Hello,

We install and look after automated serving counters in coffee bars, canteens and small laboratories, and we build our own field equipment. We need a two-arm bench robot that our technicians can clamp to a customer's counter, teach by hand and leave working. We expect to build 50 a year. It is a mid-priced tool: cost matters, but a return visit costs us more.

Each hand must place and turn a tool freely, hold 1 kg at full stretch, and reach at least 700 mm from the shoulder. Each must also reach straight down to the counter midway between the arms, 450 mm in from the edge. Joints should turn at 180° a second. The grippers take things up to 70 mm wide and squeeze with 60 N. We want a camera at each hand and an overview from at least 550 mm above the counter.

Counters are 20 to 60 mm thick and may not be drilled. Underneath we have 80 mm clear behind the edge and 150 mm down. The fixed part may be 900 mm wide and 850 mm high, take 350 mm of counter depth and stand out 200 mm past the edge. It should weigh under 16 kg without its 24 V, 600 W supply.

Drinks get spilt, so liquid must not reach the electronics. Anyone round the counter must see and reach the emergency stop, which may be shoved sideways with 50 N. One failed contact must not defeat it, and the arms must not drop freely afterwards.

Our two leader arms, under 1 kg each, mount on the operator's side. They use M3 screws at 36° steps on 27 or 38 mm circles, or four M4 in a 38 mm square. Any joint drive must be replaceable on site with hand tools.

Our workshop mills, turns, welds, folds sheet, prints plastics and assembles. Regular suppliers cast, mould, extrude, cut gears, laser-cut, heat-treat, coat and make circuit boards.

Regards,
Field Equipment

**Design reasoning**

**What the counter asks of an arm**

Free placing and turning needs six axes: base, shoulder, elbow, wrist pitch, yaw and roll. The bases stand 650 mm apart, 127 mm in from the counter's edge. The middle target is therefore 323 mm ahead of them and 325 mm aside, or 458 mm from either base axis.

I make the upper arm 264 mm, the forearm 245 mm with a 60 mm crank, and the hand 268 mm from pitch axis to fingertip. The straight reach is 264 + 252 + 268 = 784 mm. With the hand vertical and its tips on the counter, an arm reaches 514 mm from its base axis. The crank leaves 14 mm between the two beams when the forearm folds back. Under the crank's bridge it is only 3 mm. ISO 13854 asks 25 mm for a finger, so the elbow must stop some 40° short of that fold, where the bridge's edge is 25 mm off the upper arm. The vertical hand then can't touch the counter within 200 mm of its base axis. In the pose drawn, 16° more at the left wrist's pitch puts a finger's screw into the deck's back edge, so the limits of elbow and wrist have to be worked out together.

**Gravity chooses the drives**

I estimate the moving parts at 1.2 kg, 0.85 kg, 0.9 kg and 1.0 kg, from upper arm to gripper. Stretched out, they load the shoulder with about 16.7 N m. The payload, 764 mm out between the pads, adds 7.5 N m.

| Axis | Needed, N m | Rated, N m |
|---|---|---|
| Shoulder | 24 | 33 |
| Elbow | 13 | 15 |
| Wrist pitch | 4.5 | 9 |
| Wrist yaw | 2.6 | 3 |

The base turns about a vertical axis and only accelerates; 9 N m give the stretched arm 9 / 1.6 kg m² = 5.6 rad/s². Roll has 3 N m.

Belts from motors in the base would take the 390 g elbow drive off the arm. That saves only 0.39 x 9.81 x 0.264 = 1 N m at the shoulder, and a technician would have belts to thread and tension. I buy actuators with gearing, encoders and driver inside, one in each joint. All are 55 mm in diameter with the same screw circles.

**The base carries tilt apart from torque**

A crossed roller ring, 50 x 66 x 8 mm, takes the arm's 25 N m of tilt; it bears 170. It sits in an aluminium pedestal turned from tube and screwed to the deck. The drive hangs from the slewing hub and gives only torque. A 0.8 mm spring-steel plate holds its case against turning but yields along the axis, so drive and ring do not fight. The nylon box round it is only a cover.

**Links: metal inside, nylon outside**

A solid nylon bar of 40 x 46 mm would be simple. Under a mean 18.5 N m over 207 mm, at 1.7 GPa, it bends through 7 mrad, or 4.5 mm at the fingertips. An aluminium tube, 30 x 40 x 1.5 mm, bends through 1.2 mrad, or 0.8 mm. Across its bolt holes the stress is 24,000 / 1,900 = 13 MPa. A printed lattice sleeve covers the tube.

Screwing a drive's output straight to nylon would lose its preload as the nylon creeps. At shoulder and elbow an aluminium hub is clamped to the output, and six teeth bedded in epoxy pass the torque on. They press the nylon with 24 / (6 x 23.7 mm² x 19.4 mm) = 9 MPa. The yaw's output is still screwed straight to nylon; that joint has to be worked out.

At wrist pitch, two dowels 20 mm apart take the drive's 30 N m peak, 1,500 N each. On 4 x 5 mm that is 75 MPa, too much for nylon, so the driven cheek and shelf are milled aluminium.

**Two fingers from one pinion**

Swinging jaws would change their angle with the size of the object. Instead, a 14-tooth pinion drives two opposed racks, with each finger on a 9 mm rail. Each finger travels 40 mm. Squeezing with 60 N needs 2 x 60 x 0.00875 = 1.05 N m, against 3 rated; the driver's current limit sets the force. At the fingertip, 60 N loads the rail block with 6 N m, against the 18 it bears.

**Holding on without drilling**

A 6 mm aluminium deck spans both bases and is held by two screw clamps. Both arms stretched forward tip it about its far feet with some 36 N m. Feet and spindles are 229 mm apart, so the clamps must hold 157 N together; each is tightened to about 1,400 N. Two rows of holes in the jaw cover counters to 35 or 60 mm.

The electronics hang in a cage outside the counter's edge, which leaves the worktop free. Spills meet an acrylic deck top with a foam seal at the mast and a sloping roof over the power board. Round the base drives the deck is open, so liquid falls through to the counter.

**Stop, power and leads**

The stop button crowns a 20 mm mast, which also carries the overview camera. Its two contacts sit in the plus and the return of the relay coils, so either cuts the power to both arms. The relays then lay each arm's supply rail on 1.5 ohms, and the motors brake the sinking arm.

One lead per arm runs from drive to drive. Across elbow and wrist pitch it is flat and wound like a clock spring under a cover; at yaw it makes a loop. The hand cameras' leads run outside, through clips on the links.

**Making fifty a year**

Moulds would not pay for 50 to 400 of a shape, so covers, cheeks, sleeves and fingers are printed in nylon powder. Printed seats get 0.15 mm play a side. Bearing seats are bored and close dowel holes drilled afterwards; most machine screws in nylon go into brass inserts. Flat plates are laser-cut, hubs turned, and the loaded wrist parts milled. The deck's cut edges would catch hands and leads, so they are broken by 0.5 mm. Rails, bearings, cameras, computer and CAN adapter are bought.

**Building and opening it**

The cage goes under the deck first, then pedestals, boxes and slewing rings. Base drives come up from below. Turret, upper arm, forearm and wrist follow outward, and clamps and mast come last. Both racks go on with the fingers equally open, which times them. Each hinge opens on its idler side: the cheek comes off with its bearing, then the idler plate, and the plugs pull out. The output screws lie under the cover on the other side. A base drive needs the rig off the counter and the turret removed.

**Check against the brief**

- 1 kg at full stretch: to be checked by weighing arm and brakes. A 25 N m drive would leave the shoulder 0.8 N m, which allows the four brakes beyond it, at 0.26, 0.52, 0.58 and 0.64 m, only 0.8 / (9.81 x 2.0) = 0.04 kg each. Its 33 N m leave 8.8 N m, or 0.45 kg each. The elbow is tighter: its spare 15 − 13 = 2 N m allows the three brakes beyond it, at 0.25, 0.32 and 0.38 m from its axis, only 2 / (9.81 x 0.95) = 0.21 kg each. The yaw and roll drives' own bearings also carry the hand and are to be tested. Even at its 36 N m peak the shoulder lifts slowly there, at (36 − 24) / 1.5 kg m² = 8 rad/s².
- Free turning: not shown. Wrist pitch and yaw turn 90° each way and roll 150°; the poses left have to be worked out with the elbow's limit.
- Reach: met, 784 mm. Middle of the counter: met, 525 mm in from the edge.
- 180° a second: met from base to wrist pitch, where the slowest drive, the shoulder's, runs at 32 rpm, or 192° a second. Yaw and roll are to be tested.
- Gripper: met, 80 mm and 60 N.
- Cameras: met at both hands; the overview is about 635 mm up. Its field of view is to be tested.
- Counters of 20 to 60 mm: met. The clamps need 72 mm behind the edge and 104 mm below the underside.
- Fixed size: met above the counter, at 812 mm wide, 752 mm high and 287 mm deep. The buyer is to be asked whether the 850 mm includes the clamps' 164 mm below; if so, the mast must lose 66 mm. With its leads it is about 840 mm wide and stands out about 170 mm.
- Mass: estimated at 12 kg without the ten brakes, to be weighed with them.
- Supply: met by the sum, and to be tested. If both arms peaked at 12 A together, 1 A of the 25 would be left, and the computer's 25 W alone takes that. So the controller holds each arm to 11 A, brakes included, which leaves 25 − 2 x 11 = 3 A but slows hard moves.
- Spills: missed at the cage. Its sides are open, so a drink running over the counter's edge can reach the computer; it needs walls. The rest is to be tested, vents included. There is no sealing class.
- Stop: visibility and two contacts met. Reach from the far side is to be tested, as the mast stands at the operator's edge. People there would have to reach past the moving arms, so a second two-contact button comes in the box, on a 4 m lead and with a screw clamp for the far edge. Its lead plugs in between the power board and the mast button's two plugs, so that either button cuts the power. A 50 N shove puts 92 MPa in the mast, which yields at 170. Its slit nylon foot takes the same 35 N m and is still to be calculated.
- No free drop: missed. There are no holding brakes, so a stopped arm sinks; fold the arms before switching off. An emergency stop leaves no time for that and slackens the grippers, so shoulder, elbow, wrist pitch, wrist yaw and gripper drives need power-off brakes, with a hand release to free anyone caught. They must also keep an elbow without power from folding on past its limit. Their size and release have to be worked out, and the room for them in hinges, wrist hood and hand.
- Leader arms: both circles and the M4 square are met. An M4 nut reaches 19 + 3.5 = 22.5 mm from the middle, 1 mm too far for a 43 mm opening behind the holes, so the opening is 46.4 x 45.4 mm. Hand forces are to be tested.
- Drive replacement: met with hand tools.
- Life: not shown. At the yaw the flat lead bends to a 7 mm radius, 4.4 times its thickness; its flex life is to be tested.
- Cost: not costed.

Weak spots remain:

- The slewing ring is clamped by only 0.05 mm, so some bases will need a shim.
- An ordinary power transistor is estimated at 157 °C at full current in 45 °C air, against a limit of 150. The board's two are therefore a type with half the loss, for 45 + 112 / 2 = 101 °C, in the package that suits its pads. That temperature is to be measured.
- In low poses only the controller keeps the gripper off the deck, so its keep-out zone must be settled with the joint limits.
- The stretched hand can pass people at 3.14 x 0.784 = 2.5 m/s. A risk assessment to ISO 10218 must set speed, force and guards before release.
- The right camera lead needs another grip at the base. A clip on the base box would leave about 170 mm of free lead, but the base's turn takes over 210 mm, so loop and grip have to be worked out together.

The model that follows doesn't have the elbow's stop, the brakes, this grip, the cage's walls or the second stop button with its lead and clamp yet. Please don't release it until all five are put right.

design.py (build123d, millimetres) builds the pieces and their assembly, and ends with product, the parts list, where each made piece names the folder of its shop programs. Its other words: bodies: what moves as one, the first standing still; joins: how the copies of a body hold; joints: a tree, each at 0 in the pose drawn; stops: copies that meet at the end of a range; couples: gears, screws, belts and cables; cables: drawn only; order: each copy with the way it comes from, and how far; show: about six seconds of the product at work; stands: false if it is held, hung or bolted down; mounted: what a wall, door or bench holds; yearly: how many are made in a year; spec: the ratings, loads, sizes and flows of such a product; drives: what moves each axis; tools: tool points with their payload. Part 1 of 4:

FILE: design.py
"""Two-arm bench robot: two six-axis arms with parallel grippers on a clamped deck, with a camera mast and an electronics cage."""
import functools
import math
from collections import defaultdict

from build123d import *


# ---------------------------------------------------------------- axes (heights are counted from the counter top)
SPAN = 650                                  # between the two base axes
DECK_Z, DECK_T, TOP_T = 8, 6, 2
DECK_TOP = DECK_Z + DECK_T
SHOULDER_X, SHOULDER_Z = 20, 121
UPPER_ARM, FOREARM, CRANK, WRIST = 264, 245, 60, 68
TIP_X = 200                                 # wrist yaw axis to the fingertips
STROKE = 40                                 # of each finger
POSE = {
    "left": dict(heading=38, upper=75, fore=-63, tool=-42, yaw=-10, roll=14, grip=12),
    "right": dict(heading=130, upper=97.5, fore=-24, tool=-89, yaw=1, roll=28, grip=12),
}

# ---------------------------------------------------------------- fits and fasteners
FIT, LEAD = 0.15, 0.5                       # play a side on printed seats; lead-in chamfer
CLEAR = {2.2: 2.6, 3: 3.4, 4: 4.5, 5: 5.5}  # clearance holes
HEAD_BORE = {2.2: 4.8, 3: 6.2, 4: 8, 5: 10}
SUNK_HEAD = {3: 6.72, 4: 8.96, 5: 11.2}     # ISO 10642
TAPPING_D, TAPPING_PILOT = 2.2, 1.7
INSERT_LENGTH = {3: 6, 4: 8}
WASHER_D, WASHER_T = {3: 7, 4: 9}, {3: 0.5, 4: 0.8}
M3_NUT = (5.5, 2.4)                         # ISO 4032: across flats, height
PEG_D, PEG_H, PEG_PLAY = 5, 3, 0.5
NYLON_PLAY = 0.05                           # round a dowel in a hole that is drilled in a print
GLUE_PLAY = 0.1                             # round a bearing in a printed seat
TIGHT, SLIDE, FLOAT = 0.01, 0.02, 0.5       # a dowel that is pressed in; a shaft or dowel that slides; axial room that takes up the scatter of the prints
ARM_LEAD, LOOP_LEAD, USB_LEAD, WIRE_PAIR, PINCH = 4, 5, 3.2, 2.5, 0.2  # diameters of the leads; how far a grip squeezes their jacket
RIBBON_T, RIBBON_W, RIBBON_BEND = 1.6, 5.4, 7  # the flat lead that crosses elbow, wrist pitch and yaw

# ---------------------------------------------------------------- bought joint actuators
DRUM_D, LIFT_DRUM, LONG_DRUM, SHORT_DRUM = 55, 60, 52, 45
OUTPUT_D, OUTPUT_PROUD = 35, 1
CASE_PCD, OUTPUT_PCD, BACK_PCD, PIN_PCD = 48, 27, 38, 23
PIN_D, PIN_H = 4, 3
PIN_HOLE, PIN_REAM, PIN_DEPTH = PIN_D + 0.1, PIN_D + 0.05, PIN_H + 0.5
GROOVE_W, GROOVE_DEPTH, SOCKET_Y = 16, 6, 4  # lead groove across the back, with two XT30 2+2 sockets
PLUG_L, PLUG_W, PLUG_NOSE = 13, 6.5, 5
SADDLE_R, RIBBON_SADDLE_R = (20, 32), (10, 20)  # where a lead is gripped in the groove

# ---------------------------------------------------------------- hinge of shoulder, elbow and wrist pitch
EAR_R, EAR_T, EAR_HOLE = 28.5, 4, 36.5
CHEEK_GAP, CHEEK_T, BOSS_D = 1, 9, 34
OUTPUT_GRIP, OUTPUT_HOLE = 7.5, CLEAR[3]    # under the heads of the output screws; the yaw's nylon boss is drilled to ISO 273 medium, and the dowels locate and drive it
DRILL_STOCK = 0.05                          # those holes are drawn as printed, so much smaller
HINGE_GRIP, HINGE_BORE = 11, 16             # a hinge's six screws clamp aluminium with 3 kN each, and carry 36 N m by friction
STAR_D, STAR_T, STAR_ROOT, STAR_NOTCH, STAR_CORNER = 43, 5.5, 17.2, 9, 2.5  # the drive hub's six teeth press the nylon with 9 MPa at 24 N m
KNUCKLE_L, KNUCKLE_HALF, KNUCKLE_END_HALF = 48, 24.5, 26
IDLER_TAIL, IDLER_SCREW = 42, (36, 17)
IDLER_BORE, IDLER_OD, IDLER_W = 20, 32, 7   # bearing 6804
STUB_BORE, STUB_SHOULDER_D = 16, 23
IDLER_WINDOW_D, IDLER_WINDOW_R, IDLER_WINDOW_ANGLES = 14, 19.5, (90, 180, 270)  # under the cheek
TUBE_W, TUBE_H, TUBE_WALL, TUBE_END = 30, 40, 1.5, 28.5  # dark core behind the lattice
SPIGOT_END, SPIGOT_WALL = 80, 2             # the knuckle's spigot, bonded inside the tube
BOLT_X, BOLT_Y, BOLT_POCKET, BOLT_POCKET_D = (33.5, 43), 10.5, 1.75, 8
TUBE_SLOT_X, TUBE_SLOT_W = 55, 14           # the open slot by which the lead enters the tube
COVER_R, COVER_L, COVER_H, COVER_WALL = 22, 48, 8.5, 1.5
CAP_L, CAP_H, CAP_ANGLE = 27, 11, 245
COVER_SCREW_R, COVER_SCREW_ANGLE, COVER_GRIP = 19.5, 150, 3.5
COVER_VENTS, COVER_VENT_W = (165, 180, 195), 2
SPIRAL_R, SPIRAL_CURL, SPIRAL_Z, RIBBON_JAWS = 15.2, 6, 3.5, (5, 6.4, 6.5)  # the flat lead is wound like a clock spring under the left cover
CRANK_ANGLE = 60

# ---------------------------------------------------------------- long links
LINK_HALF_W, LINK_HALF_H, FLARE = 20, 23, 30
CELL, RIB, LATTICE_T = 16, 1.7, 2.5                        # side of the lattice's triangles; width of its ribs
CRANK_CORNER, CRANK_INNER = (28, CRANK + LINK_HALF_H), (54, CRANK - LINK_HALF_H)
CRANK_TAPER, BRIDGE_Z, FORE_TUBE_X = (50, 76), KNUCKLE_HALF + 3, 36.5
CRANK_SCREWS, CRANK_PEG, CRANK_WAY = [(43, -11), (43, 11)], (52, 0), (34, 0)  # along and across the crank
UPPER_CLIP, FORE_CLIP = (88, -12), (105, -8)

# ---------------------------------------------------------------- turret and slewing ring
BOX_TOP, J1_BACK = 68, DECK_Z - WASHER_T[4]
J1_FACE = J1_BACK + LONG_DRUM
SLEW_BORE, SLEW_OD, SLEW_W = 50, 66, 8      # crossed roller ring CRBS 508; it bears 170 N m of tilt, and the arm gives 24
RETAINER_T, NIP = 3, 0.05                   # each ring of the bearing stands so far proud of its seat, so that its retainer clamps it
SLEW_Z = J1_FACE + OUTPUT_PROUD + RETAINER_T
SLEW_TOP = SLEW_Z + SLEW_W
INNER_PCD, OUTER_PCD, RETAINER_RIM, RETAINER_THREAD = 44, 73, 36, 6
PEDESTAL_D, PEDESTAL_BORE, PEDESTAL_WAIST, PEDESTAL_FOOT, PEDESTAL_HEAD, PEDESTAL_PCD, PEDESTAL_FILLET = 80, 61, 64, 6, 10, 72, 1
TORQUE_T, TORQUE_RING, TORQUE_REACH, TORQUE_ARM = 0.8, (26, 48), 54, 14  # the plate that keeps the base drive from turning
HUB_D, HUB_TOP, HUB_BORE, HUB_POCKET, HUB_THREAD, TURRET_PCD = 54, 79, 16, 33.4, 10, 42
TURRET_Z, TURRET_FLOOR, TURRET_RIM, TURRET_R, TURRET_FRONT, TURRET_BLEND = 77, 91, 95, 49, 42, 12
TURRET_SCREWS, TURRET_PEG, TURRET_GRIP = [(-8, 84), (30, 84)], (11, 84), 7
TURRET_DOWEL, TURRET_DOWEL_ANGLES = (5, 16), (0, 120, 180)  # they carry the base's torque, and fit one way only
TURN_LIMIT, TURN_STOP = 150, 155            # of base and roll, each way: the controller's limit and the solid stop
STOP_R, STOP_EAR_HALF, STOP_LUG_H = (42.5, 48.5), 7, 5.8  # a lug under the turret meets an ear of the outer retainer
TURRET_CAP_T, TURRET_CAP_SCREWS = 4, [(-2, 98), (36, 98)]
LID_D, LID_T, LID_PCD, LID_OPENING, LID_LIP, LID_PILOT = 140, 1.5, 130, 100, (1.5, 2.7), 5
LEAD_HOLE = (-67, 10)

# ---------------------------------------------------------------- wrist (x from the pitch axis for the yoke, from the yaw axis beyond it)
YOKE_Z, YOKE_TOP, YOKE_R, YOKE_BACK = 50, 60, 31, 27
YOKE_KNEE, YOKE_BLEND, YOKE_HEEL, YOKE_EDGE = (48, 38), 20, 8, 2  # each cheek sweeps forward along the shelf, as far as the yaw axis
YOKE_RIM, YOKE_WEB, YOKE_CORNER = 2.5, 2.5, 3.5  # the driven cheek is pocketed from inside
YOKE_SCREWS, YOKE_THREAD, YOKE_WAY = [(33, 55), (45, 55)], 6.5, (30, 29)
SHELF_SCREWS, SHELF_GRIP, SHELF_DOWELS, SHELF_DOWEL = [(37.5, 55), (44.5, 55)], 4.5, [(31, 55), (51, 55)], (4, 10)  # at the drive's 30 N m each dowel bears 1,500 N
YOKE_WINDOW_R, YOKE_WINDOW_W, YOKE_WINDOW_ANGLE, LINER_T = 34, 9, 30, 1  # the lead to the roll drive swings in it, in a nylon liner
YAW_LOOP_R, YAW_LOOP_X, YAW_LOOP_Z = 11, (37.5, 32), 74  # and makes a full turn in the hood
HOOD_TOP, HOOD_WALL = 105, 1.6
NECK_R, NECK_TOP = 26.5, 49
ROLL_FACE, ROLL_CAP_T, ROLL_TAB = 21, 3, (12, 35)
TOOL_HUB_END, TOOL_HUB_BORE, TOOL_SCREW_X, TOOL_THREAD, GRIP_BACK = 34, 14, 30, 7, 37
TOOL_PIN, TOOL_PIN_PROUD, TOOL_PIN_ANGLE = (3, 6), 2.5, 60  # the gripper goes on one way only
ROLL_LUG_R, ROLL_LUG_END, ROLL_LUG_ANGLE = 31.5, 30.5, 150

# ---------------------------------------------------------------- gripper
GRIP_FACE = GRIP_BACK + SHORT_DRUM
FLANGE_D, FLANGE_T, FLANGE_LIP, FLANGE_BORE, FLANGE_PILOT = 66, 6, 2, 38, DRUM_D + 0.1
BEAM_X, BEAM_T, BEAM_HALF_L, BEAM_HALF_W, BEAM_HOLE = GRIP_FACE + FLANGE_T, 5, 86, 27, 23
RAIL_X, RAIL_Z, RAIL_HOLES, RAIL_SCREWS = BEAM_X + BEAM_T, 22, range(-28, 73, 20), (-28, 32, 72)  # MGN9H
RAIL_W, RAIL_PINS, RAIL_PIN, RAIL_PIN_PROUD = 9, (-26, 78), (3, 6), 1.5  # each rail is set against two dowels, which fixes the mesh
BEAM_DOWEL = (3, 10)
BEAM_DOWEL_HOLE, BEAM_SLOT = BEAM_DOWEL[0] + TIGHT + SLIDE, 1  # one dowel has a round hole, the other a slot that is so much longer along the rails
BLOCK_Y, BLOCK_L, BLOCK_W, BLOCK_H, BLOCK_HOLES, BLOCK_THREAD = 21.5, 40, 20, 10, (16, 15), 3  # bears 18 N m; the rated 170 N on a finger gives 14
CARRIAGE_X, CARRIAGE_T, CARRIAGE_W, CARRIAGE_TOP, BLOCK_SINK = RAIL_X + BLOCK_H, 6, 34, 34, 0.5
MODULE, TEETH, SHIFT, BACKLASH = 1.25, 14, 0.3, 0.08  # the backlash is taken off pinion and rack alike
PITCH_R, RACK_PITCH = MODULE * TEETH / 2, MODULE * math.pi
DATUM_R = PITCH_R + SHIFT * MODULE
PINION_FLANGE, PINION_SEAT, PINION_NECK, NECK_FILLET, PINION_W = 36, 4, 12, 1, 7
RACK_L, RACK_BACK, RACK_GAPS = 48, 16, range(-12, 3)
FINGER_X, FINGER_END, FINGER_T, FINGER_BACK = CARRIAGE_X + CARRIAGE_T, 171, 28, 18
FINGER_HALF = [(FINGER_X, 26), (FINGER_END, 21), (TIP_X, 9)]
FINGER_ROOT, FINGER_GRIP, FINGER_FOOT, JAW_SCREW = 9, 6, 33.5, (134, 8)
FINGER_SCREWS_AT, FINGER_DOWELS_AT, FINGER_DOWEL = [(6.5, 14.5), (6.5, 29.5), (21.5, 29.5)], [(6.5, 22), (23.5, 22)], (4, 10)
PAD_T, PAD_X = 2, 135
POD_Y, POD_STEP, POD_END, POD_HALF, POD_BACK, POD_SCREWS, POD_SEAM = 42, 54, 90, 36.5, 5, (53, 77), 0.6
CAMERA_AT, CAMERA_TILT, CAMERA_FOOT = (-10, 22), 15, 7  # from its foot
CAMERA_BOARD, CAMERA_HOLES, CAMERA_CASE, CAMERA_Z = 32, 28, 38, 39
CAMERA_LEAD_Y, TIE_POST, TIE_Z = 5, (5, 6), -15  # the lead is tied to a post on the lid

# ---------------------------------------------------------------- deck, clamps, cage and mast
DECK_FRONT, DECK_BACK = -85, 160
BOX_INNER, BOX_HALF, BOX_CORNER, BOX_OUTER, BOX_WALL = 118, 83, 37, (80, 30), 1.6
BOX_SCREWS = [(-110, -75), (-110, 75), (-25, -75), (33, 75)]  # from below; outward from the base axis
BOX_CHANNELS, BOX_CHANNEL_D, BOX_LEDGE = [(70.5, -33), (70.5, 33)], 8.5, 28  # two more go in from above, in open channels
BOX_NOTCH, BOX_NOTCH_SIZE, BOX_STUD_Z = -76, (40, 7), 41
BOX_BOSS_D, BOX_BOSS_H, BOX_RIB = 13, 11, 84
DRIVE_HOLE, DRIVE_SLOT = 57, 63             # the deck is open round the base drive and its leads, so that spills fall through to the counter
BASE_WINDOWS = [((-79, 0), (62, 132)), ((-8, 59), (62, 22)), ((-31, -57), (26, 18)), ((55, -9), (24, 34))]  # outward from the base axis
DECK_WINDOWS = [((100, 11), (192, 146)), ((99, 124), (190, 56)), ((44, -125), (32, 52)), ((55, -188), (36, 52))]
EDGE_CLIP_X, EDGE_CLIP_LEAD = 185, (DECK_FRONT - 5, 7)
TOP_SCREWS = [(63, -90), (90, 90), (180, 90)]
FEET = [(110, -73), (203, 149), (362, 60), (206, -20)]
COUNTER_EDGE, COUNTER_T = -127, 32
CLAMP_X, CLAMP_W, CLAMP_FILLET, CLAMP_LEG = 335, 38, 3, -52
JAW_T, HOOK_T, HOOK_LEG_T, CLAMP_PAD_T = 9, 12, 10, 1  # 1,400 N holds the rig; they yield near 5,000, and a hard hand on the 4 mm key gives 3,500
CLAMP_SCREWS, CLAMP_ROWS, CLAMP_BOLT_X = [(-8, -76), (8, -76), (0, -61)], (-36, -11), 8
JAW_Z, JAW_TIP, JAW_TOP, SPINDLE_Y, SPINDLE_L = -43, -55, -4, -80, 104
CLAMP_DROP = JAW_Z - JAW_T
BENCH = Pos(0, 0, COUNTER_T + SPINDLE_L)    # the counter top, above the ends of the clamp spindles
BRACKET_W, BRACKET_NOSE_W, BRACKET_KNEE, BRACKET_SLOPE, BRACKET_FACE, BRACKET_T = 66, 54, -158, 35, 50, 14
BRACKET_SCREW_Z, BRACKET_WALL, BRACKET_ROUND = -11, 3.5, 3
BRACKET_RINGS, BRACKET_RING_HOLES, BRACKET_CORNERS = (27, 38), 10, 38
BRACKET_OPENING = (46.4, 45.4)              # behind the holes; it clears M4 nuts at the corners, with a flat toward each end
CAGE_HALF, CAGE_FRONT, CAGE_BACK, CAGE_R = 93, -250, -129, 20
FRAME_Z, FRAME_RIM, TRAY_TOP, TRAY_Z, TRAY_HALF, POST_POCKET = -8, 8, -85, -105, 88, 2
ROOF_HALF, ROOF_T, ROOF_Z, ROOF_END = 60, 1.2, (3.8, 2), -115  # the roof over the board falls toward the counter and drains onto it
POST, POST_X, POST_Y, POST_CORE, POST_THREAD = 20, 73, (-229, -143), 4.2, 14  # 20 x 20 profile, slot 6
BOARD_L, BOARD_W, BOARD_T, BOARD_R, BOARD_Y, BOARD_Z, BOARD_HOLES = 100, 100, 1.6, 3, -186, -6, (91, 72)
INLET_Y, TERMINAL_Y, AUX_AT, STOP_Y, RETURN_AT, CAN_Y = -22, 16, (8, -33), 10, (11, 44), 25.5  # connectors on the power board, from its middle toward the counter
CLIP_X, CLIP_REACH = 84, 14                 # grips of the two arm leads; a plug and its 8 mm of pull have room before them
PANEL_X, PANEL_T, PANEL_HALF, PANEL_TOP, PANEL_FOOT = -88, 3, 16, -46, 8  # the start button, on the cage's left side
BUTTON_Z, START_D, START_BACK = -58, 12, 20
STOP_D, STOP_BACK, STOP_CUP, STOP_WALL, STOP_LID_T, STOP_SPIGOT, STOP_WAY, STOP_BUSH = 16, 28, (46, 40), 2, 3, 18, 7, 10  # the stop button crowns the mast, in sight from every side
PC_X, PC_FRONT, PC_SIZE, PC_HOLES = -12, -232, (100, 92, 45), (75, 60)
CAN_AT, CAN_SIZE, CAN_HOLES = (53, -186), (18, 56, 34), 40
MAST_Y, MAST_D, MAST_WALL, MAST_TOP = -130, 20, 1.5, 690
FOOT_D, FOOT_TOP, FOOT_PLATE, FOOT_SOLE, FOOT_T, FOOT_HOLES, FOOT_FLOOR, FOOT_BOLT_Z = 30, 61, 51, 43, 7, 34, 5, 53
SEAL_T, SEAL_SQUEEZE = 3, 0.9               # closed-cell foam under the foot's rim, on the deck top
MAST_PLAY, MAST_SLIT, MAST_SLIT_Z, MAST_BOLT_X, MAST_EAR = 0.05, 1.5, 30, 13.5, (18, 14, 16)
HEAD_Z, HEAD_H, HEAD_REACH, HEAD_TILT = 600, 50, 44, 35

LOW, HIGH = (Align.CENTER, Align.CENTER, Align.MIN), (Align.CENTER, Align.CENTER, Align.MAX)
X, Y, Z = Vector(1, 0, 0), Vector(0, 1, 0), Vector(0, 0, 1)
HANDS = {"left": -1, "right": 1}


# ================================================================ places and features
def polar(r, angle):
    return r * math.cos(math.radians(angle)), r * math.sin(math.radians(angle))


def spot(origin, out, across=None):
    """A place whose z points out of a face."""
    return Location(Plane(origin, x_dir=across, z_dir=out))


def circle_of(at, pcd, count, start=0, z=0):
    return [at * Pos(*polar(pcd / 2, start + 360 * k / count), z) for k in range(count)]


def grid_of(at, a, b):
    return [at * Pos(i * a / 2, j * b / 2, 0) for i in (-1, 1) for j in (-1, 1)]


def sunk_by(places, depth):
    return [p * Pos(0, 0, -depth) for p in places]


def flipped(places):
    return [p * Rot(180, 0, 0) for p in places]


def flank(y):
    """The plane of a side view (x, z); it extrudes toward -y."""
    return Plane.XZ.offset(-y)


def on_crank(along, across):
    (c, s) = polar(1, CRANK_ANGLE)
    return along * c - across * s, along * s + across * c


def block(x0, x1, y0, y1, z0, z1, mode=Mode.ADD):
    with Locations((min(x0, x1), min(y0, y1), min(z0, z1))):
        Box(abs(x1 - x0), abs(y1 - y0), abs(z1 - z0), align=Align.MIN, mode=mode)


def posts(places, d, height, lead=0):
    """Round bosses that stand on the places."""
    with Locations(*places):
        Cylinder(d / 2, height - lead, align=LOW)
    if lead:
        with Locations(*sunk_by(places, lead - height)):
            Cone(d / 2, d / 2 - lead, lead, align=LOW)


def holes(places, d, depth, lead=0):
    with Locations(*places):
        Cylinder(d / 2, depth, align=HIGH, mode=Mode.SUBTRACT)
        if lead:
            Cone(d / 2, d / 2 + lead, lead, align=HIGH, mode=Mode.SUBTRACT)


def sunk_holes(places, size, depth, below=0):
    holes(places, CLEAR[size], depth, (SUNK_HEAD[size] - CLEAR[size]) / 2 + below)


def drilled_holes(places, d, depth, lead=0.3):
    """Blind holes that end in the drill's point."""
    holes(places, d, depth, lead)
    with Locations(*sunk_by(places, depth)):
        Cone(0, d / 2, 0.3 * d, align=HIGH, mode=Mode.SUBTRACT)


def bored_holes(places, size, grip, above, washer=False):
    """Clearance holes under screw heads or their washers, counterbored above them."""
    holes(places, CLEAR[size], grip)
    holes(sunk_by(places, -above), WASHER_D[size] + 0.6 if washer else HEAD_BORE[size], above)


def insert_holes(places, size, depth=None):
    holes(places, size + 1, depth or INSERT_LENGTH[size] + 1.5)


def nut_pockets(places, flats, depth):
    for p in places:
        with BuildSketch(Plane(p)) as pocket:
            RegularPolygon(flats / 2, 6, major_radius=False)
        extrude(pocket.sketch, -depth, mode=Mode.SUBTRACT)


def outline(points, radius=0):
    """A closed polygon; with a radius, its corners are rounded."""
    turn = sum(a[0] * b[1] - b[0] * a[1] for a, b in zip(points, [*points[1:], points[0]]))
    with BuildSketch() as s:
        Polygon(*(points if turn > 0 else points[::-1]), align=None)
        if radius:
            fillet(s.vertices(), radius)
    return s.sketch


def tangent(r, point, way):
    """Where a line from the point touches a circle about the origin."""
    return polar(r, math.degrees(math.atan2(point[1], point[0]) + way * math.acos(r / math.hypot(*point))))


def lobe(r, corners, centre=(0, 0)):
    """A circle, carried on by tangents to corners that run counter-clockwise."""
    corners = [(x - centre[0], y - centre[1]) for x, y in corners]
    start, end = tangent(r, corners[0], -1), tangent(r, corners[-1], 1)
    a, b = (math.degrees(math.atan2(p[1], p[0])) for p in (end, start))
    path = [(x + centre[0], y + centre[1]) for x, y in (start, *corners, end, polar(r, a + (b - a) % 360 / 2))]
    with BuildSketch() as s:
        with BuildLine():
            Polyline(*path[:-1])
            ThreePointArc(path[-2], path[-1], path[0])
        make_face()
    return s.sketch


def prism(sketch, plane, amount, mode=Mode.ADD):
    return extrude(plane * sketch, amount, dir=plane.z_dir, mode=mode)


def sector(r0, r1, middle, half):
    """A part of a ring, between two radii."""
    with BuildSketch() as s:
        with BuildLine():
            for r in (r0, r1):
                CenterArc((0, 0), r, middle - half, 2 * half)
            for angle in (middle - half, middle + half):
                Line(polar(r0, angle), polar(r1, angle))
        make_face()
    return s.sketch


def lattice(region, x0, bands, y0=0):
    """The triangular windows that fall in a region."""
    pitch = CELL * math.sqrt(3) / 2
    with BuildSketch() as s:
        for band in range(bands):
            for k in range(-3, 4):
                back = (band + k) % 2
                with Locations((x0 + pitch * (band + (2 if back else 1) / 3), y0 + k * CELL / 2)):
                    RegularPolygon(pitch / 3 - RIB / 2, 3, major_radius=False, rotation=180 * back)
        add(region, mode=Mode.INTERSECT)
    return Sketch([f for f in s.faces() if f.area > 8])


def half_width(drum):
    return drum / 2 + EAR_T


def cheek_faces(drum):
    inner = half_width(drum) + CHEEK_GAP
    return inner, inner + CHEEK_T


def hinge_face(drum):
    """The front face of the actuator in a hinge; it looks to the arm's right."""
    return spot((0, -drum / 2, 0), -Y, X)


def case_screws(face, grip=EAR_T):
    return circle_of(face, CASE_PCD, 6, z=grip)


def output_screws(face, grip=OUTPUT_GRIP):
    return circle_of(face, OUTPUT_PCD, 6, z=OUTPUT_PROUD + grip)


def back_screws(face, drum, grip):
    return flipped(circle_of(face, BACK_PCD, 4, 45, -drum - grip))


def output_pins(face):
    return circle_of(face, PIN_PCD, 3, 30, OUTPUT_PROUD)


def case_seat(face):
    """An ear that bears on an actuator's front."""
    holes([face * Pos(0, 0, EAR_T)], EAR_HOLE, EAR_T, LEAD)
    sunk_holes(case_screws(face), 3, EAR_T)


def output_boss(face, above):
    """A boss that reaches through the ear to an actuator's output."""
    posts(flipped([face * Pos(0, 0, EAR_T + CHEEK_GAP)]), BOSS_D, EAR_T + CHEEK_GAP - OUTPUT_PROUD, LEAD)
    holes(output_screws(face), OUTPUT_HOLE - DRILL_STOCK, OUTPUT_GRIP)
    holes(sunk_by(output_screws(face), -above), HEAD_BORE[3], above)
    drilled_holes(flipped(output_pins(face)), PIN_HOLE, PIN_DEPTH)


def output_holes(face, depth):
    """The holes of a metal boss on a hinge's output."""
    top = OUTPUT_PROUD + depth
    holes([face * Pos(0, 0, top)], HINGE_BORE, depth)
    holes(output_screws(face, depth), CLEAR[3], depth)
    holes(sunk_by(output_pins(face), -depth), PIN_REAM, depth)


def star_outline(play=0):
    with BuildSketch() as s:
        Circle(STAR_D / 2 + play)
        with PolarLocations(STAR_ROOT + play, 6, 30):
            RectangleRounded(STAR_NOTCH, STAR_NOTCH - 2 * play, STAR_CORNER - play, align=(Align.MIN, Align.CENTER), mode=Mode.SUBTRACT)
    return s.sketch


def star_seat(face):
    """The bed of a drive hub in a right cheek; epoxy fills its play."""
    holes(flipped([face * Pos(0, 0, EAR_T + CHEEK_GAP)]), BOSS_D + 2 * FIT, CHEEK_T)
    prism(star_outline(FIT), Plane(face).offset(OUTPUT_PROUD + HINGE_GRIP - STAR_T), CHEEK_T, Mode.SUBTRACT)


def lead_saddle(face, sockets, toward, d=LOOP_LEAD, radii=SADDLE_R, back=ROLL_CAP_T):
    """Jaws that reach into the groove of a small actuator and squeeze its leads, so that no pull gets to the plugs."""
    r0, r1 = radii
    with BuildSketch(Plane(face).offset(-SHORT_DRUM)) as jaws:
        with Locations((toward * (r0 + r1) / 2, 0)):
            Rectangle(r1 - r0, GROOVE_W - 2 * FIT)
        with Locations(*[(0, socket * SOCKET_Y) for socket in sockets]):
            Rectangle(2 * r1, d - PINCH, mode=Mode.SUBTRACT)
    extrude(jaws.sketch, GROOVE_DEPTH - FLOAT)
    with BuildSketch(Plane(face).offset(-SHORT_DRUM)) as tab:
        with Locations((toward * (r0 + r1) / 2, 0)):
            Rectangle(r1 - r0, GROOVE_W - 2 * FIT)
    extrude(tab.sketch, -back)


def idler_seat(at, drum):
    """The seat of the idler bearing in a left cheek, with a lip behind the outer ring."""
    mouth = at * spot((0, cheek_faces(drum)[0], 0), -Y)
    holes([mouth], IDLER_OD + GLUE_PLAY, IDLER_W, LEAD)
    holes([mouth], IDLER_OD - 3, CHEEK_T)


def cover_place(drum, hand, angle=CRANK_ANGLE):
    c, s = polar(1, angle)
    return spot((0, hand * cheek_faces(drum)[1], 0), hand * Y, (c, 0, s))


def cover_screws(at, length=COVER_L):
    points = [polar(COVER_SCREW_R, COVER_SCREW_ANGLE), polar(COVER_SCREW_R, -COVER_SCREW_ANGLE), (length - 4, 0)]
    return [at * Pos(*p, COVER_GRIP) for p in points]


def cover_pilots(at, length=COVER_L):
    holes(sunk_by(cover_screws(at, length), COVER_GRIP), TAPPING_PILOT, 7.5)


def cheek_screws(points, drum, grip, hand=1):
    return [spot((x, hand * (cheek_faces(drum)[0] + grip), z), hand * Y) for x, z in points]


# ================================================================ hinge pieces
def ear_outline():
    return lobe(EAR_R, [(IDLER_TAIL, -KNUCKLE_HALF), (IDLER_TAIL, KNUCKLE_HALF)])


def idler_screws(drum):
    return [spot((IDLER_SCREW[0], half_width(drum), k * IDLER_SCREW[1]), Y) for k in (-1, 1)]


def tube_bolts(way):
    return [spot((x, k * BOLT_Y, way * (KNUCKLE_HALF - BOLT_POCKET)), way * Z, X) for x in BOLT_X for k in (-1, 1)]


def tube_slot(end, middle):
    """The lead's way through a tube's left wall, from beyond its end to the middle of the slot's round."""
    with BuildSketch(flank(TUBE_W / 2)) as slot:
        with Locations(((end + middle) / 2, 0)):
            SlotCenterToCenter(abs(middle - end), TUBE_SLOT_W)
    extrude(slot.sketch, TUBE_W / 2, mode=Mode.SUBTRACT)


def knuckle(drum, head):
    """Holds an actuator by its front. A link's tube is bonded into its socket and onto its spigot, and bolted across; head is the side of the bolts' heads."""
    half = half_width(drum)
    y, z = TUBE_W / 2 - TUBE_WALL - FIT, TUBE_H / 2 - TUBE_WALL - FIT
    with BuildPart() as spigot:
        block(TUBE_END, SPIGOT_END, -y, y, -z, z)
        chamfer(spigot.faces().sort_by(Axis.X)[-1].edges(), 1)
        block(TUBE_END, SPIGOT_END, 3.5 - BOLT_Y, BOLT_Y - 3.5, SPIGOT_WALL - z, z - SPIGOT_WALL, Mode.SUBTRACT)  # solid where the bolts cross it
        block(KNUCKLE_L - 1, SPIGOT_END, SPIGOT_WALL - y, y - SPIGOT_WALL, SPIGOT_WALL - z, z - SPIGOT_WALL, Mode.SUBTRACT)
        tube_slot(TUBE_END, TUBE_SLOT_X)
    with BuildPart() as p:
        prism(lobe(EAR_R, [(IDLER_TAIL, -KNUCKLE_HALF), (KNUCKLE_L, -KNUCKLE_HALF + 0.5), (KNUCKLE_L, KNUCKLE_HALF - 0.5), (IDLER_TAIL, KNUCKLE_HALF)]), flank(half), 2 * half)
        plan = [(-30, -half), (IDLER_TAIL + 0.5, -half), (KNUCKLE_L, -KNUCKLE_END_HALF), (KNUCKLE_L, KNUCKLE_END_HALF), (IDLER_TAIL + 0.5, half), (-30, half)]
        prism(outline(plan), Plane.XY.offset(-30), 60, Mode.INTERSECT)
        block(-30, IDLER_TAIL + FIT, drum / 2, half, -30, 30, Mode.SUBTRACT)             # rebate for the idler plate
        block(-30, 15, -drum / 2, half, -30, 30, Mode.SUBTRACT)                          # the drum lies open
        holes([spot((0, drum / 2, 0), Y)], DRUM_D + 2 * FIT, drum, LEAD)
        case_seat(hinge_face(drum))
        block(TUBE_END, KNUCKLE_L, -TUBE_W / 2 - FIT, TUBE_W / 2 + FIT, -TUBE_H / 2 - FIT, TUBE_H / 2 + FIT, Mode.SUBTRACT)
        chamfer(p.faces().sort_by(Axis.X)[-1].inner_wires()[0].edges(), LEAD)
        add(spigot.part)
        block(20, TUBE_END, -7, 7, -14, 14, Mode.SUBTRACT)
        block(20, IDLER_TAIL + FIT, 0, drum / 2, -9, 9, Mode.SUBTRACT)                   # way for the lead
        block(20, KNUCKLE_L, 0, 22, -9, 9, Mode.SUBTRACT)
        insert_holes(sunk_by(idler_screws(drum), EAR_T), 3, 6.2)
        for way in (-1, 1):
            holes(tube_bolts(way), CLEAR[3], KNUCKLE_HALF)
        holes(sunk_by(tube_bolts(head), -6), BOLT_POCKET_D, 6)
        nut_pockets(sunk_by(tube_bolts(-head), -6), M3_NUT[0] + 2 * FIT, 6)
    return p.part


@functools.cache
def make_knuckle():
    return knuckle(LONG_DRUM, -1)


@functools.cache
def make_shoulder_knuckle():
    return knuckle(LIFT_DRUM, 1)


@functools.cache
def make_drive_hub():
    """Screwed to the output of shoulder or elbow, it hands the torque to the nylon cheek by its teeth."""
    with BuildPart() as p:
        posts(flipped([Pos(0, 0, OUTPUT_PROUD + HINGE_GRIP)]), BOSS_D, HINGE_GRIP, LEAD)
        prism(star_outline(), Plane.XY.offset(OUTPUT_PROUD + HINGE_GRIP), -STAR_T)
        output_holes(Location(), HINGE_GRIP)
    return p.part


def idler_holes():
    return circle_of(Location(), BACK_PCD, 4, 45, EAR_T) + [Pos(IDLER_SCREW[0], k * IDLER_SCREW[1], EAR_T) for k in (-1, 1)]


@functools.cache
def make_idler_plate():
    """Closes a knuckle and traps the actuator's plugs. The idler bearing slides on its hollow stub, and comes off with the cheek."""
    with BuildPart() as p:
        prism(ear_outline(), Plane.XY, EAR_T)
        posts([Pos(0, 0, EAR_T)], STUB_SHOULDER_D, CHEEK_GAP - FLOAT)
        posts([Pos(0, 0, EAR_T)], IDLER_BORE - SLIDE, CHEEK_GAP + IDLER_W, LEAD)
        holes([Pos(0, 0, EAR_T + CHEEK_GAP + IDLER_W)], STUB_BORE, EAR_T + CHEEK_GAP + IDLER_W, LEAD)
        sunk_holes(idler_holes(), 3, EAR_T)
        holes([Pos(*polar(IDLER_WINDOW_R, angle), EAR_T) for angle in IDLER_WINDOW_ANGLES], IDLER_WINDOW_D, EAR_T)
    return p.part


def cover(length, height):
    with BuildPart() as p:
        prism(lobe(COVER_R, [(length, 2 - COVER_R), (length, COVER_R - 2)]), Plane.XY, height)
        chamfer(p.faces().sort_by(Axis.Z)[-1].edges(), 3)
        inner = COVER_R - COVER_WALL
        with BuildPart(mode=Mode.SUBTRACT) as room:
            prism(lobe(inner, [(length - COVER_WALL, 2 - inner), (length - COVER_WALL, inner - 2)]), Plane.XY, height - COVER_WALL)
            chamfer(room.faces().sort_by(Axis.Z)[-1].edges(), 2.2)
        with Locations(*[Rot(0, 0, angle) * Pos(COVER_R, 0, 2) for angle in COVER_VENTS]):
            Box(9, COVER_VENT_W, height, align=LOW, mode=Mode.SUBTRACT)
        screws = cover_screws(Location(), length)
        posts(sunk_by(screws, COVER_GRIP), 6.4, height - 3.2)
        bored_holes(screws, TAPPING_D, COVER_GRIP, height)
    return p.part


@functools.cache
def make_joint_cover():
    return cover(COVER_L, COVER_H)


@functools.cache
def make_shoulder_cap():
    with BuildPart() as p:
        add(cover(CAP_L, CAP_H))
        with BuildSketch(Plane.XY.offset(CAP_H)):
            SlotOverall(16, 8)                                                           # passes the lead's plug
        extrude(amount=-COVER_WALL, mode=Mode.SUBTRACT)
    return p.part


# ================================================================ long links
def tube_holes(length, both_ends):
    places = [x - TUBE_END for x in BOLT_X]
    return [(x, k * BOLT_Y) for x in [length - x for x in places] + places * both_ends for k in (-1, 1)]


def tube_slots(length, both_ends):
    reach = TUBE_SLOT_X - TUBE_END
    return [(length, length - reach)] + [(0, reach)] * both_ends


def core_tube(length, both_ends):
    with BuildPart() as p:
        with BuildSketch(Plane.YZ):
            Rectangle(TUBE_W, TUBE_H)
            Rectangle(TUBE_W - 2 * TUBE_WALL, TUBE_H - 2 * TUBE_WALL, mode=Mode.SUBTRACT)
        extrude(amount=length)
        holes([Pos(x, y, TUBE_H / 2) for x, y in tube_holes(length, both_ends)], CLEAR[3], TUBE_H)
        for slot in tube_slots(length, both_ends):
            tube_slot(*slot)
    return p.part


UPPER_TUBE_L, FORE_TUBE_L = UPPER_ARM - 2 * TUBE_END, FOREARM - TUBE_END - FORE_TUBE_X


@functools.cache
def make_upper_tube():
    return core_tube(UPPER_TUBE_L, True)


@functools.cache
def make_forearm_tube():
    return core_tube(FORE_TUBE_L, False)


def link_section(x, half_w, half_h, z=0):
    with BuildSketch(Plane.YZ.offset(x)) as s:
        with Locations((0, z)):
            Rectangle(2 * half_w, 2 * half_h)
        chamfer(s.vertices(), 1.5)
    return s.sketch


def tube_room(x0, x1, z=0):
    block(x0, x1, -TUBE_W / 2 - FIT, TUBE_W / 2 + FIT, z - TUBE_H / 2 - FIT, z + TUBE_H / 2 + FIT, Mode.SUBTRACT)


def lattice_room(rows, z=0):
    """Thins a sleeve's flanks from inside, between the ledges that guide the tube."""
    edge = [(x, half_w - LATTICE_T) for x, half_w, _ in rows]
    prism(outline(edge + [(x, -y) for x, y in edge[::-1]]), Plane.XY.offset(z - 17.5), 35, Mode.SUBTRACT)


@functools.cache
def make_upper_arm():
    """The lattice sleeve between shoulder and elbow."""
    x0, x1, end_h = KNUCKLE_L + 0.1, UPPER_ARM - KNUCKLE_L - 0.1, KNUCKLE_HALF - 0.5
    rows = [(x0, KNUCKLE_END_HALF, end_h), (x0 + FLARE - 5, LINK_HALF_W, LINK_HALF_H), (x1 - FLARE, LINK_HALF_W, LINK_HALF_H), (x1, KNUCKLE_END_HALF, end_h)]
    with BuildPart() as p:
        loft([link_section(*row) for row in rows], ruled=True)
        for k in (-1, 1):                                                                # ribs that guide the camera lead
            block(UPPER_CLIP[0] + 12, x1 - FLARE, UPPER_CLIP[1] + k * 2.5, UPPER_CLIP[1] + k * 4, LINK_HALF_H - 1, LINK_HALF_H + 2)
        tube_room(x0, x1)
        for face in (p.faces().sort_by(Axis.X)[0], p.faces().sort_by(Axis.X)[-1]):
            chamfer(face.inner_wires()[0].edges(), LEAD)
        region = outline([(x0 + 2, -19.5), (x1 - 2, -19.5), (x1 - 2, 19.5), (x0 + 2, 19.5)])
        prism(lattice(region, KNUCKLE_L + 1, 12), flank(30), 60, Mode.SUBTRACT)
        lattice_room(rows)
    return p.part


def crank_plane():
    """Along the crank and across the arm."""
    c, s = polar(1, CRANK_ANGLE)
    return Plane((0, 0, 0), x_dir=(c, 0, s), z_dir=(-s, 0, c))


@functools.cache
def crank_body():
    """Both cheeks of the elbow and the bridge between them, as one solid."""
    inner, outer = cheek_faces(LONG_DRUM)
    with BuildPart() as p:
        prism(lobe(EAR_R, [CRANK_INNER, (95, CRANK_INNER[1]), (60, CRANK_CORNER[1]), CRANK_CORNER]), flank(outer), 2 * outer)
        for face in (p.faces().sort_by(Axis.Y)[0], p.faces().sort_by(Axis.Y)[-1]):
            chamfer([e for e in face.edges() if e.center().Z < CRANK_INNER[1] - 1 or e.center().X < CRANK_CORNER[0]], 2)
        (a, b), waist = CRANK_TAPER, LINK_HALF_W - 1
        prism(outline([(-30, -outer), (a, -outer), (b, -waist), (b, waist), (a, outer), (-30, outer)]), crank_plane().offset(-80), 160, Mode.INTERSECT)
        prism(outline([(-40, -40), (100, -40), (100, BRIDGE_Z), (IDLER_TAIL, BRIDGE_Z), (3, EAR_R + 1), (-40, EAR_R + 26)]), flank(inner), 2 * inner, Mode.SUBTRACT)
        holes([spot((0, inner, 0), Y)], 2 * EAR_R + 2, 2 * inner)
    return p.part


def crank_screws():
    return cheek_screws([on_crank(*p) for p in CRANK_SCREWS], LONG_DRUM, 4.5)


@functools.cache
def make_forearm():
    """Right cheek, crank and lattice beam in one piece."""
    inner, outer = cheek_faces(LONG_DRUM)
    x1 = FOREARM - KNUCKLE_L - 0.1
    rows = [(CRANK_CORNER[0], LINK_HALF_W, LINK_HALF_H), (x1 - FLARE, LINK_HALF_W, LINK_HALF_H), (x1, KNUCKLE_END_HALF, KNUCKLE_HALF - 0.5)]
    root = tangent(EAR_R, CRANK_CORNER, 1)
    up = (Vector(CRANK_CORNER[0], 0, CRANK_CORNER[1]) - Vector(root[0], 0, root[1])).normalized()
    back = Plane((CRANK_CORNER[0], 0, CRANK_CORNER[1]), x_dir=-up, z_dir=up.cross(Y))
    with BuildPart() as p:
        add(crank_body())
        block(-40, 100, inner, outer, -40, 100, Mode.SUBTRACT)
        loft([link_section(*row, CRANK) for row in rows], ruled=True)
        tube_room(FORE_TUBE_X, x1, CRANK)
        chamfer(p.faces().sort_by(Axis.X)[-1].inner_wires()[0].edges(), LEAD)
        prism(outline([(12, 33), (22, 31), (FORE_TUBE_X, 31), (FORE_TUBE_X, 77), (30, 77), (6, 41)]), flank(17), 34, Mode.SUBTRACT)  # room for the lead
        prism(outline([(CRANK_WAY[0] - 6, 0), (CRANK_PEG[0] - 5, 0), (CRANK_PEG[0] - 5, inner), (CRANK_WAY[0] - 6, inner)]), crank_plane().offset(-6), 12, Mode.SUBTRACT)
        foot, head = CRANK - 19.5, CRANK + 19.5
        slant = lambda z: (CRANK_TAPER[1] + 1 - z * polar(1, CRANK_ANGLE)[1]) / polar(1, CRANK_ANGLE)[0]
        region = outline([(slant(foot), foot), (x1 - 2, foot), (x1 - 2, head), (FORE_TUBE_X + 1, head), (slant(head - 10), head - 10)])
        prism(lattice(region, x1 - 1 - 12 * CELL * math.sqrt(3) / 2, 12, CRANK), flank(30), 60, Mode.SUBTRACT)
        prism(lattice(outline([(4, -15), (30, -24), (52, -24), (52, 24), (30, 24), (4, 15)]), -3, 4), back, -1.5, Mode.SUBTRACT)
        lattice_room([(FORE_TUBE_X + 1, *rows[0][1:]), *rows[1:]], CRANK)
        star_seat(hinge_face(LONG_DRUM))
        cover_pilots(cover_place(LONG_DRUM, -1))
        insert_holes(sunk_by(crank_screws(), 4.5), 4)
        holes(cheek_screws([on_crank(*CRANK_PEG)], LONG_DRUM, 0), PEG_D + PEG_PLAY, PEG_H + 0.5, 0.3)
    return p.part


def slot_place(end):
    """On the outer face of a left cheek, with x toward the lead's slot."""
    return cover_place(LONG_DRUM, 1, math.degrees(math.atan2(end[1], end[0])))


def spiral_exit(end):
    """Where the flat lead leaves its spiral and where it dives into the slot, seen from slot_place."""
    dive = (math.hypot(*end), 0)
    return Vector(tangent(SPIRAL_R, dive, 1)), Vector(dive)


def lead_slot(end):
    """Two jaws grip the outer end of the lead's spiral; behind them it dives through a left cheek."""
    leave, dive = spiral_exit(end)
    with BuildSketch(Plane(slot_place(end))) as slot:
        SlotCenterPoint(dive - 5 * X, dive, 11)
    extrude(slot.sketch, -CHEEK_T, mode=Mode.SUBTRACT)
    with Locations(slot_place(end) * spot((leave + dive) / 2, Z, dive - leave)):
        Box(*RIBBON_JAWS, align=LOW)
        Box(RIBBON_JAWS[0], RIBBON_T - PINCH, RIBBON_JAWS[2], align=LOW, mode=Mode.SUBTRACT)


@functools.cache
def make_elbow_cheek():
    inner, outer = cheek_faces(LONG_DRUM)
    with BuildPart() as p:
        add(crank_body())
        block(-40, 100, inner, outer, -40, 100, Mode.INTERSECT)
        prism(outline([(CRANK_TAPER[0] + 10, 0), (100, 0), (100, 50), (CRANK_TAPER[0] + 10, 50)]), crank_plane().offset(-80), 160, Mode.SUBTRACT)
        posts(flipped(cheek_screws([on_crank(*CRANK_PEG)], LONG_DRUM, 0)), PEG_D, PEG_H, LEAD)
        idler_seat(Location(), LONG_DRUM)
        bored_holes(crank_screws(), 4, 4.5, CHEEK_T)
        lead_slot(on_crank(*CRANK_WAY))
        cover_pilots(cover_place(LONG_DRUM, 1))
    return p.part


# ================================================================ turret and slewing ring
SHOULDER = Pos(SHOULDER_X, 0, SHOULDER_Z)
J1 = Pos(0, 0, J1_FACE)
TURRET_SCREW_PLACES = circle_of(Pos(0, 0, HUB_TOP + TURRET_GRIP), TURRET_PCD, 6, 30)
TURRET_DOWELS = [Pos(*polar(TURRET_PCD / 2, angle), HUB_TOP) for angle in TURRET_DOWEL_ANGLES]
INNER_SCREWS = flipped(circle_of(Pos(0, 0, SLEW_Z - RETAINER_T), INNER_PCD, 6, 15))
OUTER_SCREWS = circle_of(Pos(0, 0, SLEW_TOP + RETAINER_T), OUTER_PCD, 6)
PEDESTAL_SCREWS = flipped(circle_of(Pos(0, 0, DECK_Z), PEDESTAL_PCD, 6, 30))
TORQUE_SCREWS = flipped(circle_of(Pos(0, 0, J1_BACK - TORQUE_T), 2 * TORQUE_REACH, 4, 45))
LID_SCREWS = circle_of(Pos(0, 0, BOX_TOP + LID_T), LID_PCD, 4, 10)

def turret_cheek(hand):
    """The plate of one cheek, with its outer edge bevelled; at the back it sweeps out onto the turret's rim."""
    inner, outer = cheek_faces(LIFT_DRUM)
    side = flank(outer if hand > 0 else -inner)
    corners = [(-20, TURRET_RIM + 2), (-20, TURRET_Z), (TURRET_FRONT - 4, TURRET_Z), (TURRET_FRONT + 6, TURRET_FLOOR + 2)]
    foot = TURRET_RIM + FIT * (hand > 0)
    with BuildPart() as blend:
        with BuildSketch(side):
            with BuildLine():
                Polyline((-16, foot + TURRET_BLEND), (-10, foot), (-20 - TURRET_BLEND, foot), (-20 - TURRET_BLEND, foot + 1))
                RadiusArc((-20 - TURRET_BLEND, foot + 1), (-16, foot + TURRET_BLEND), -1.5 * TURRET_BLEND)
            make_face()
        extrude(amount=CHEEK_T, dir=-Y)
        Cylinder(TURRET_R - 2, SHOULDER_Z, align=LOW, mode=Mode.INTERSECT)
    with BuildPart() as p:
        prism(lobe(EAR_R, corners, (SHOULDER_X, SHOULDER_Z)), side, CHEEK_T)
        face = p.faces().sort_by(Axis.Y)[-1 if hand > 0 else 0]
        chamfer([e for e in face.edges() if e.center().Z > TURRET_RIM], 2.5)
        add(blend.part)
    return p.part


def turret_cap_screws():
    return [spot((x, -cheek_faces(LIFT_DRUM)[1] - 2, z), -Y) for x, z in TURRET_CAP_SCREWS]


@functools.cache
def make_turret():
    inner, outer = cheek_faces(LIFT_DRUM)
    with BuildPart() as p:
        with BuildSketch(Plane.XY.offset(TURRET_Z)):
            Circle(TURRET_R)
            Rectangle(TURRET_FRONT - 4, 2 * outer, align=(Align.MIN, Align.CENTER))
            Rectangle(2 * TURRET_R, 2 * outer, mode=Mode.INTERSECT)
        extrude(amount=TURRET_RIM - TURRET_Z)
        chamfer([e for e in p.faces().sort_by(Axis.Z)[-1].edges().filter_by(GeomType.CIRCLE) if e.center().X < 0], 1.5)
        prism(outline([(-30, TURRET_RIM), (-14, TURRET_FLOOR), (50, TURRET_FLOOR), (50, TURRET_RIM)]), flank(inner), 2 * inner, Mode.SUBTRACT)
        block(-20 - FIT, 50, inner, outer, TURRET_Z, TURRET_RIM, Mode.SUBTRACT)         # rebate for the left cheek
        add(turret_cheek(-1))
        holes(flipped([Pos(0, 0, TURRET_Z)]), HUB_D + 2 * FIT, HUB_TOP - TURRET_Z, LEAD)
        holes([Pos(0, 0, TURRET_RIM)], 26, TURRET_RIM - HUB_TOP - 3)
        prism(sector(HUB_D / 2 + 3, STOP_R[0] - 1, 180, 45), Plane.XY.offset(TURRET_Z), TURRET_FLOOR - TURRET_Z, Mode.SUBTRACT)  # its tail is hollow from below
        bored_holes(TURRET_SCREW_PLACES, 4, TURRET_GRIP, 10, washer=True)
        drilled_holes(flipped(TURRET_DOWELS), TURRET_DOWEL[0] + NYLON_PLAY, TURRET_DOWEL[1] / 2 + 0.5)
        prism(sector(*STOP_R, 180, 180 - TURN_STOP - STOP_EAR_HALF), Plane.XY.offset(TURRET_Z), -STOP_LUG_H)
        star_seat(SHOULDER * hinge_face(LIFT_DRUM))
        insert_holes(cheek_screws(TURRET_SCREWS, LIFT_DRUM, 0), 4)
        holes(cheek_screws([TURRET_PEG], LIFT_DRUM, 0), PEG_D + PEG_PLAY, PEG_H + 0.5, 0.3)
        holes(sunk_by(turret_cap_screws(), 2), TAPPING_PILOT, 8.2)
    return p.part


@functools.cache
def make_shoulder_cheek():
    with BuildPart() as p:
        add(turret_cheek(1))
        posts(flipped(cheek_screws([TURRET_PEG], LIFT_DRUM, 0)), PEG_D, PEG_H, LEAD)
        idler_seat(SHOULDER, LIFT_DRUM)
        bored_holes(cheek_screws(TURRET_SCREWS, LIFT_DRUM, 4.5), 4, 4.5, CHEEK_T)
        cover_pilots(SHOULDER * cover_place(LIFT_DRUM, 1, CAP_ANGLE), CAP_L)
    return p.part


@functools.cache
def make_turret_cap():
    outer = cheek_faces(LIFT_DRUM)[1]
    with BuildPart() as p:
        prism(lobe(EAR_R - 4, [(-14, TURRET_FLOOR), (TURRET_FRONT + 1, TURRET_FLOOR)], (SHOULDER_X, SHOULDER_Z)), flank(-outer), TURRET_CAP_T)
        chamfer(p.faces().sort_by(Axis.Y)[0].edges(), 2.5)
        holes([SHOULDER * spot((0, -outer, 0), Y)], 38, 2)
        bored_holes(turret_cap_screws(), TAPPING_D, 2, TURRET_CAP_T)
    return p.part


@functools.cache
def make_slewing_hub():
    """It is clamped in the slewing ring, which takes the arm's weight and tilt; the base drive hangs from it and gives only the torque."""
    foot, seat, r = J1_FACE + OUTPUT_PROUD, SLEW_Z + NIP, (SLEW_BORE - SLIDE) / 2
    profile = [(HUB_BORE / 2, foot), (BOSS_D / 2 - LEAD, foot), (BOSS_D / 2, foot + LEAD), (BOSS_D / 2, seat),
               (r - LEAD, seat), (r, seat + LEAD), (r, SLEW_TOP), (HUB_D / 2, SLEW_TOP), (HUB_D / 2, HUB_TOP - LEAD), (HUB_D / 2 - LEAD, HUB_TOP), (HUB_BORE / 2, HUB_TOP)]
    with BuildPart() as p:
        revolve(Plane.XZ * outline(profile), Axis.Z)
        holes([Pos(0, 0, HUB_TOP)], HUB_POCKET, HUB_TOP - foot - OUTPUT_GRIP)
        holes(output_screws(J1), CLEAR[3], OUTPUT_GRIP)
        holes(flipped(output_pins(J1)), PIN_HOLE, PIN_H + 1)
        holes(sunk_by(INNER_SCREWS, RETAINER_T + NIP), 3, RETAINER_THREAD)
        holes(sunk_by(TURRET_SCREW_PLACES, TURRET_GRIP), 4, HUB_THREAD)
        holes(TURRET_DOWELS, TURRET_DOWEL[0], TURRET_DOWEL[1] / 2 + 1)
    return p.part


@functools.cache
def make_pedestal():
    """Screwed to the deck, it carries the slewing ring and surrounds the base drive"""
    bore, seat, waist, rim, top = PEDESTAL_BORE / 2, (SLEW_OD + SLIDE) / 2, PEDESTAL_WAIST / 2, PEDESTAL_D / 2, SLEW_TOP - NIP
    foot, head = DECK_TOP + PEDESTAL_FOOT, top - PEDESTAL_HEAD
    profile = [(bore, DECK_TOP), (rim - LEAD, DECK_TOP), (rim, DECK_TOP + LEAD), (rim, foot), (waist, foot), (waist, head), (rim, head), (rim, top - LEAD), (rim - LEAD, top),
               (seat + LEAD, top), (seat, top - LEAD), (seat, SLEW_Z), (bore, SLEW_Z)]
    with BuildPart() as p:
        revolve(Plane.XZ * outline(profile), Axis.Z)
        fillet([e for e in p.edges().filter_by(GeomType.CIRCLE) if abs(e.radius - waist) < 0.01], PEDESTAL_FILLET)
        holes(sunk_by(PEDESTAL_SCREWS, DECK_T), 4, PEDESTAL_FOOT)
        holes(sunk_by(OUTER_SCREWS, RETAINER_T + NIP), 3, PEDESTAL_HEAD)
    return p.part


def outer_retainer_outline():
    with BuildSketch() as s:
        Circle(RETAINER_RIM)
        with PolarLocations(OUTER_PCD / 2, 6):
            Circle(5)
        add(sector(RETAINER_RIM - 1, STOP_R[1], 90, STOP_EAR_HALF))
        Circle(PEDESTAL_BORE / 2, mode=Mode.SUBTRACT)
    return s.sketch


@functools.cache
def make_outer_retainer():
    """Clamps the slewing ring in the pedestal; its ear stops the turret."""
    with BuildPart() as p:
        prism(outer_retainer_outline(), Plane.XY.offset(SLEW_TOP), RETAINER_T)
        holes(OUTER_SCREWS, CLEAR[3], RETAINER_T)
    return p.part


def inner_retainer_outline():
    with BuildSketch() as s:
        Circle(HUB_D / 2 + 0.5)
        Circle(BOSS_D / 2 + 2 * FIT, mode=Mode.SUBTRACT)
    return s.sketch


@functools.cache
def make_inner_retainer():
    """Clamps the slewing ring against the hub's collar"""
    with BuildPart() as p:
        prism(inner_retainer_outline(), Plane.XY.offset(SLEW_Z), -RETAINER_T)
        sunk_holes(INNER_SCREWS, 3, RETAINER_T)
    return p.part


@functools.cache
def make_torque_plate():
    """Ties the base drive's back to the deck without backlash. Its arms give along the axis, 150 N for 0.3, so that the drive floats under the slewing ring"""
    with BuildPart() as p:
        with BuildSketch(Plane.XY.offset(J1_BACK)):
            Circle(TORQUE_RING[1] / 2)
            for angle in (45, 135):
                SlotCenterToCenter(2 * TORQUE_REACH, TORQUE_ARM, angle)
            fillet([v for v in vertices() if abs(math.hypot(v.X, v.Y) - TORQUE_RING[1] / 2) < 0.01 and min(abs(v.X), abs(v.Y)) > 1], 10)
            Circle(TORQUE_RING[0] / 2, mode=Mode.SUBTRACT)
        extrude(amount=-TORQUE_T)
        holes(back_screws(J1, LONG_DRUM, TORQUE_T), CLEAR[3], TORQUE_T)
        holes(TORQUE_SCREWS, CLEAR[4], TORQUE_T)
    return p.part


@functools.cache
def make_base_lid():
    """Closes the box round the pedestal; its lip stands under the turret's rim and keeps spills out."""
    with BuildPart() as p:
        posts([Pos(0, 0, BOX_TOP)], LID_D, LID_T, LEAD)
        posts([Pos(0, 0, BOX_TOP)], PEDESTAL_D + 2 * (2 * FIT + LID_LIP[0]), LID_LIP[1])
        holes(flipped([Pos(0, 0, BOX_TOP)]), PEDESTAL_D + 4 * FIT, LID_LIP[1], LEAD)
        posts(flipped([Pos(0, 0, BOX_TOP)]), LID_OPENING - 4 * FIT, LID_PILOT, LEAD)     # a ring that centres and stiffens it
        holes([Pos(0, 0, BOX_TOP)], LID_OPENING - 4 * FIT - 2 * LID_LIP[0], LID_PILOT)
        holes([Pos(*LEAD_HOLE, BOX_TOP + LID_T)], STUB_BORE + 2, LID_T)
        holes(LID_SCREWS, CLEAR[3], LID_T)
    return p.part


def box_outline(hand, inset=0):
    (x, y), corner = BOX_OUTER, inset * 0.45
    half = [(inset - BOX_INNER, BOX_HALF - inset), (BOX_CORNER - corner, BOX_HALF - inset), (x - inset, y - corner)]
    return outline([(hand * a, b) for a, b in half] + [(hand * a, -b) for a, b in half[::-1]], 5 - inset)


def box_screws(hand):
    return [spot((hand * x, y, DECK_Z), -Z) for x, y in BOX_SCREWS]


def channel_screws(hand):
    return [Pos(hand * x, y, BOX_LEDGE) for x, y in BOX_CHANNELS]


CORNER_OUT = Vector(BOX_HALF - BOX_OUTER[1], BOX_CORNER - BOX_OUTER[0], 0).normalized()
CORNER_FACE = spot(((BOX_CORNER + BOX_OUTER[0]) / 2, -(BOX_HALF + BOX_OUTER[1]) / 2, BOX_STUD_Z), CORNER_OUT, Z)
BOX_STUDS = [spot((-54, -BOX_HALF, BOX_STUD_Z), -Y, Z), CORNER_FACE]  # they hold the right box's lead clips
BOX_CLIP = spot((59, -58, 24.5), -Z, -X)    # the left box's
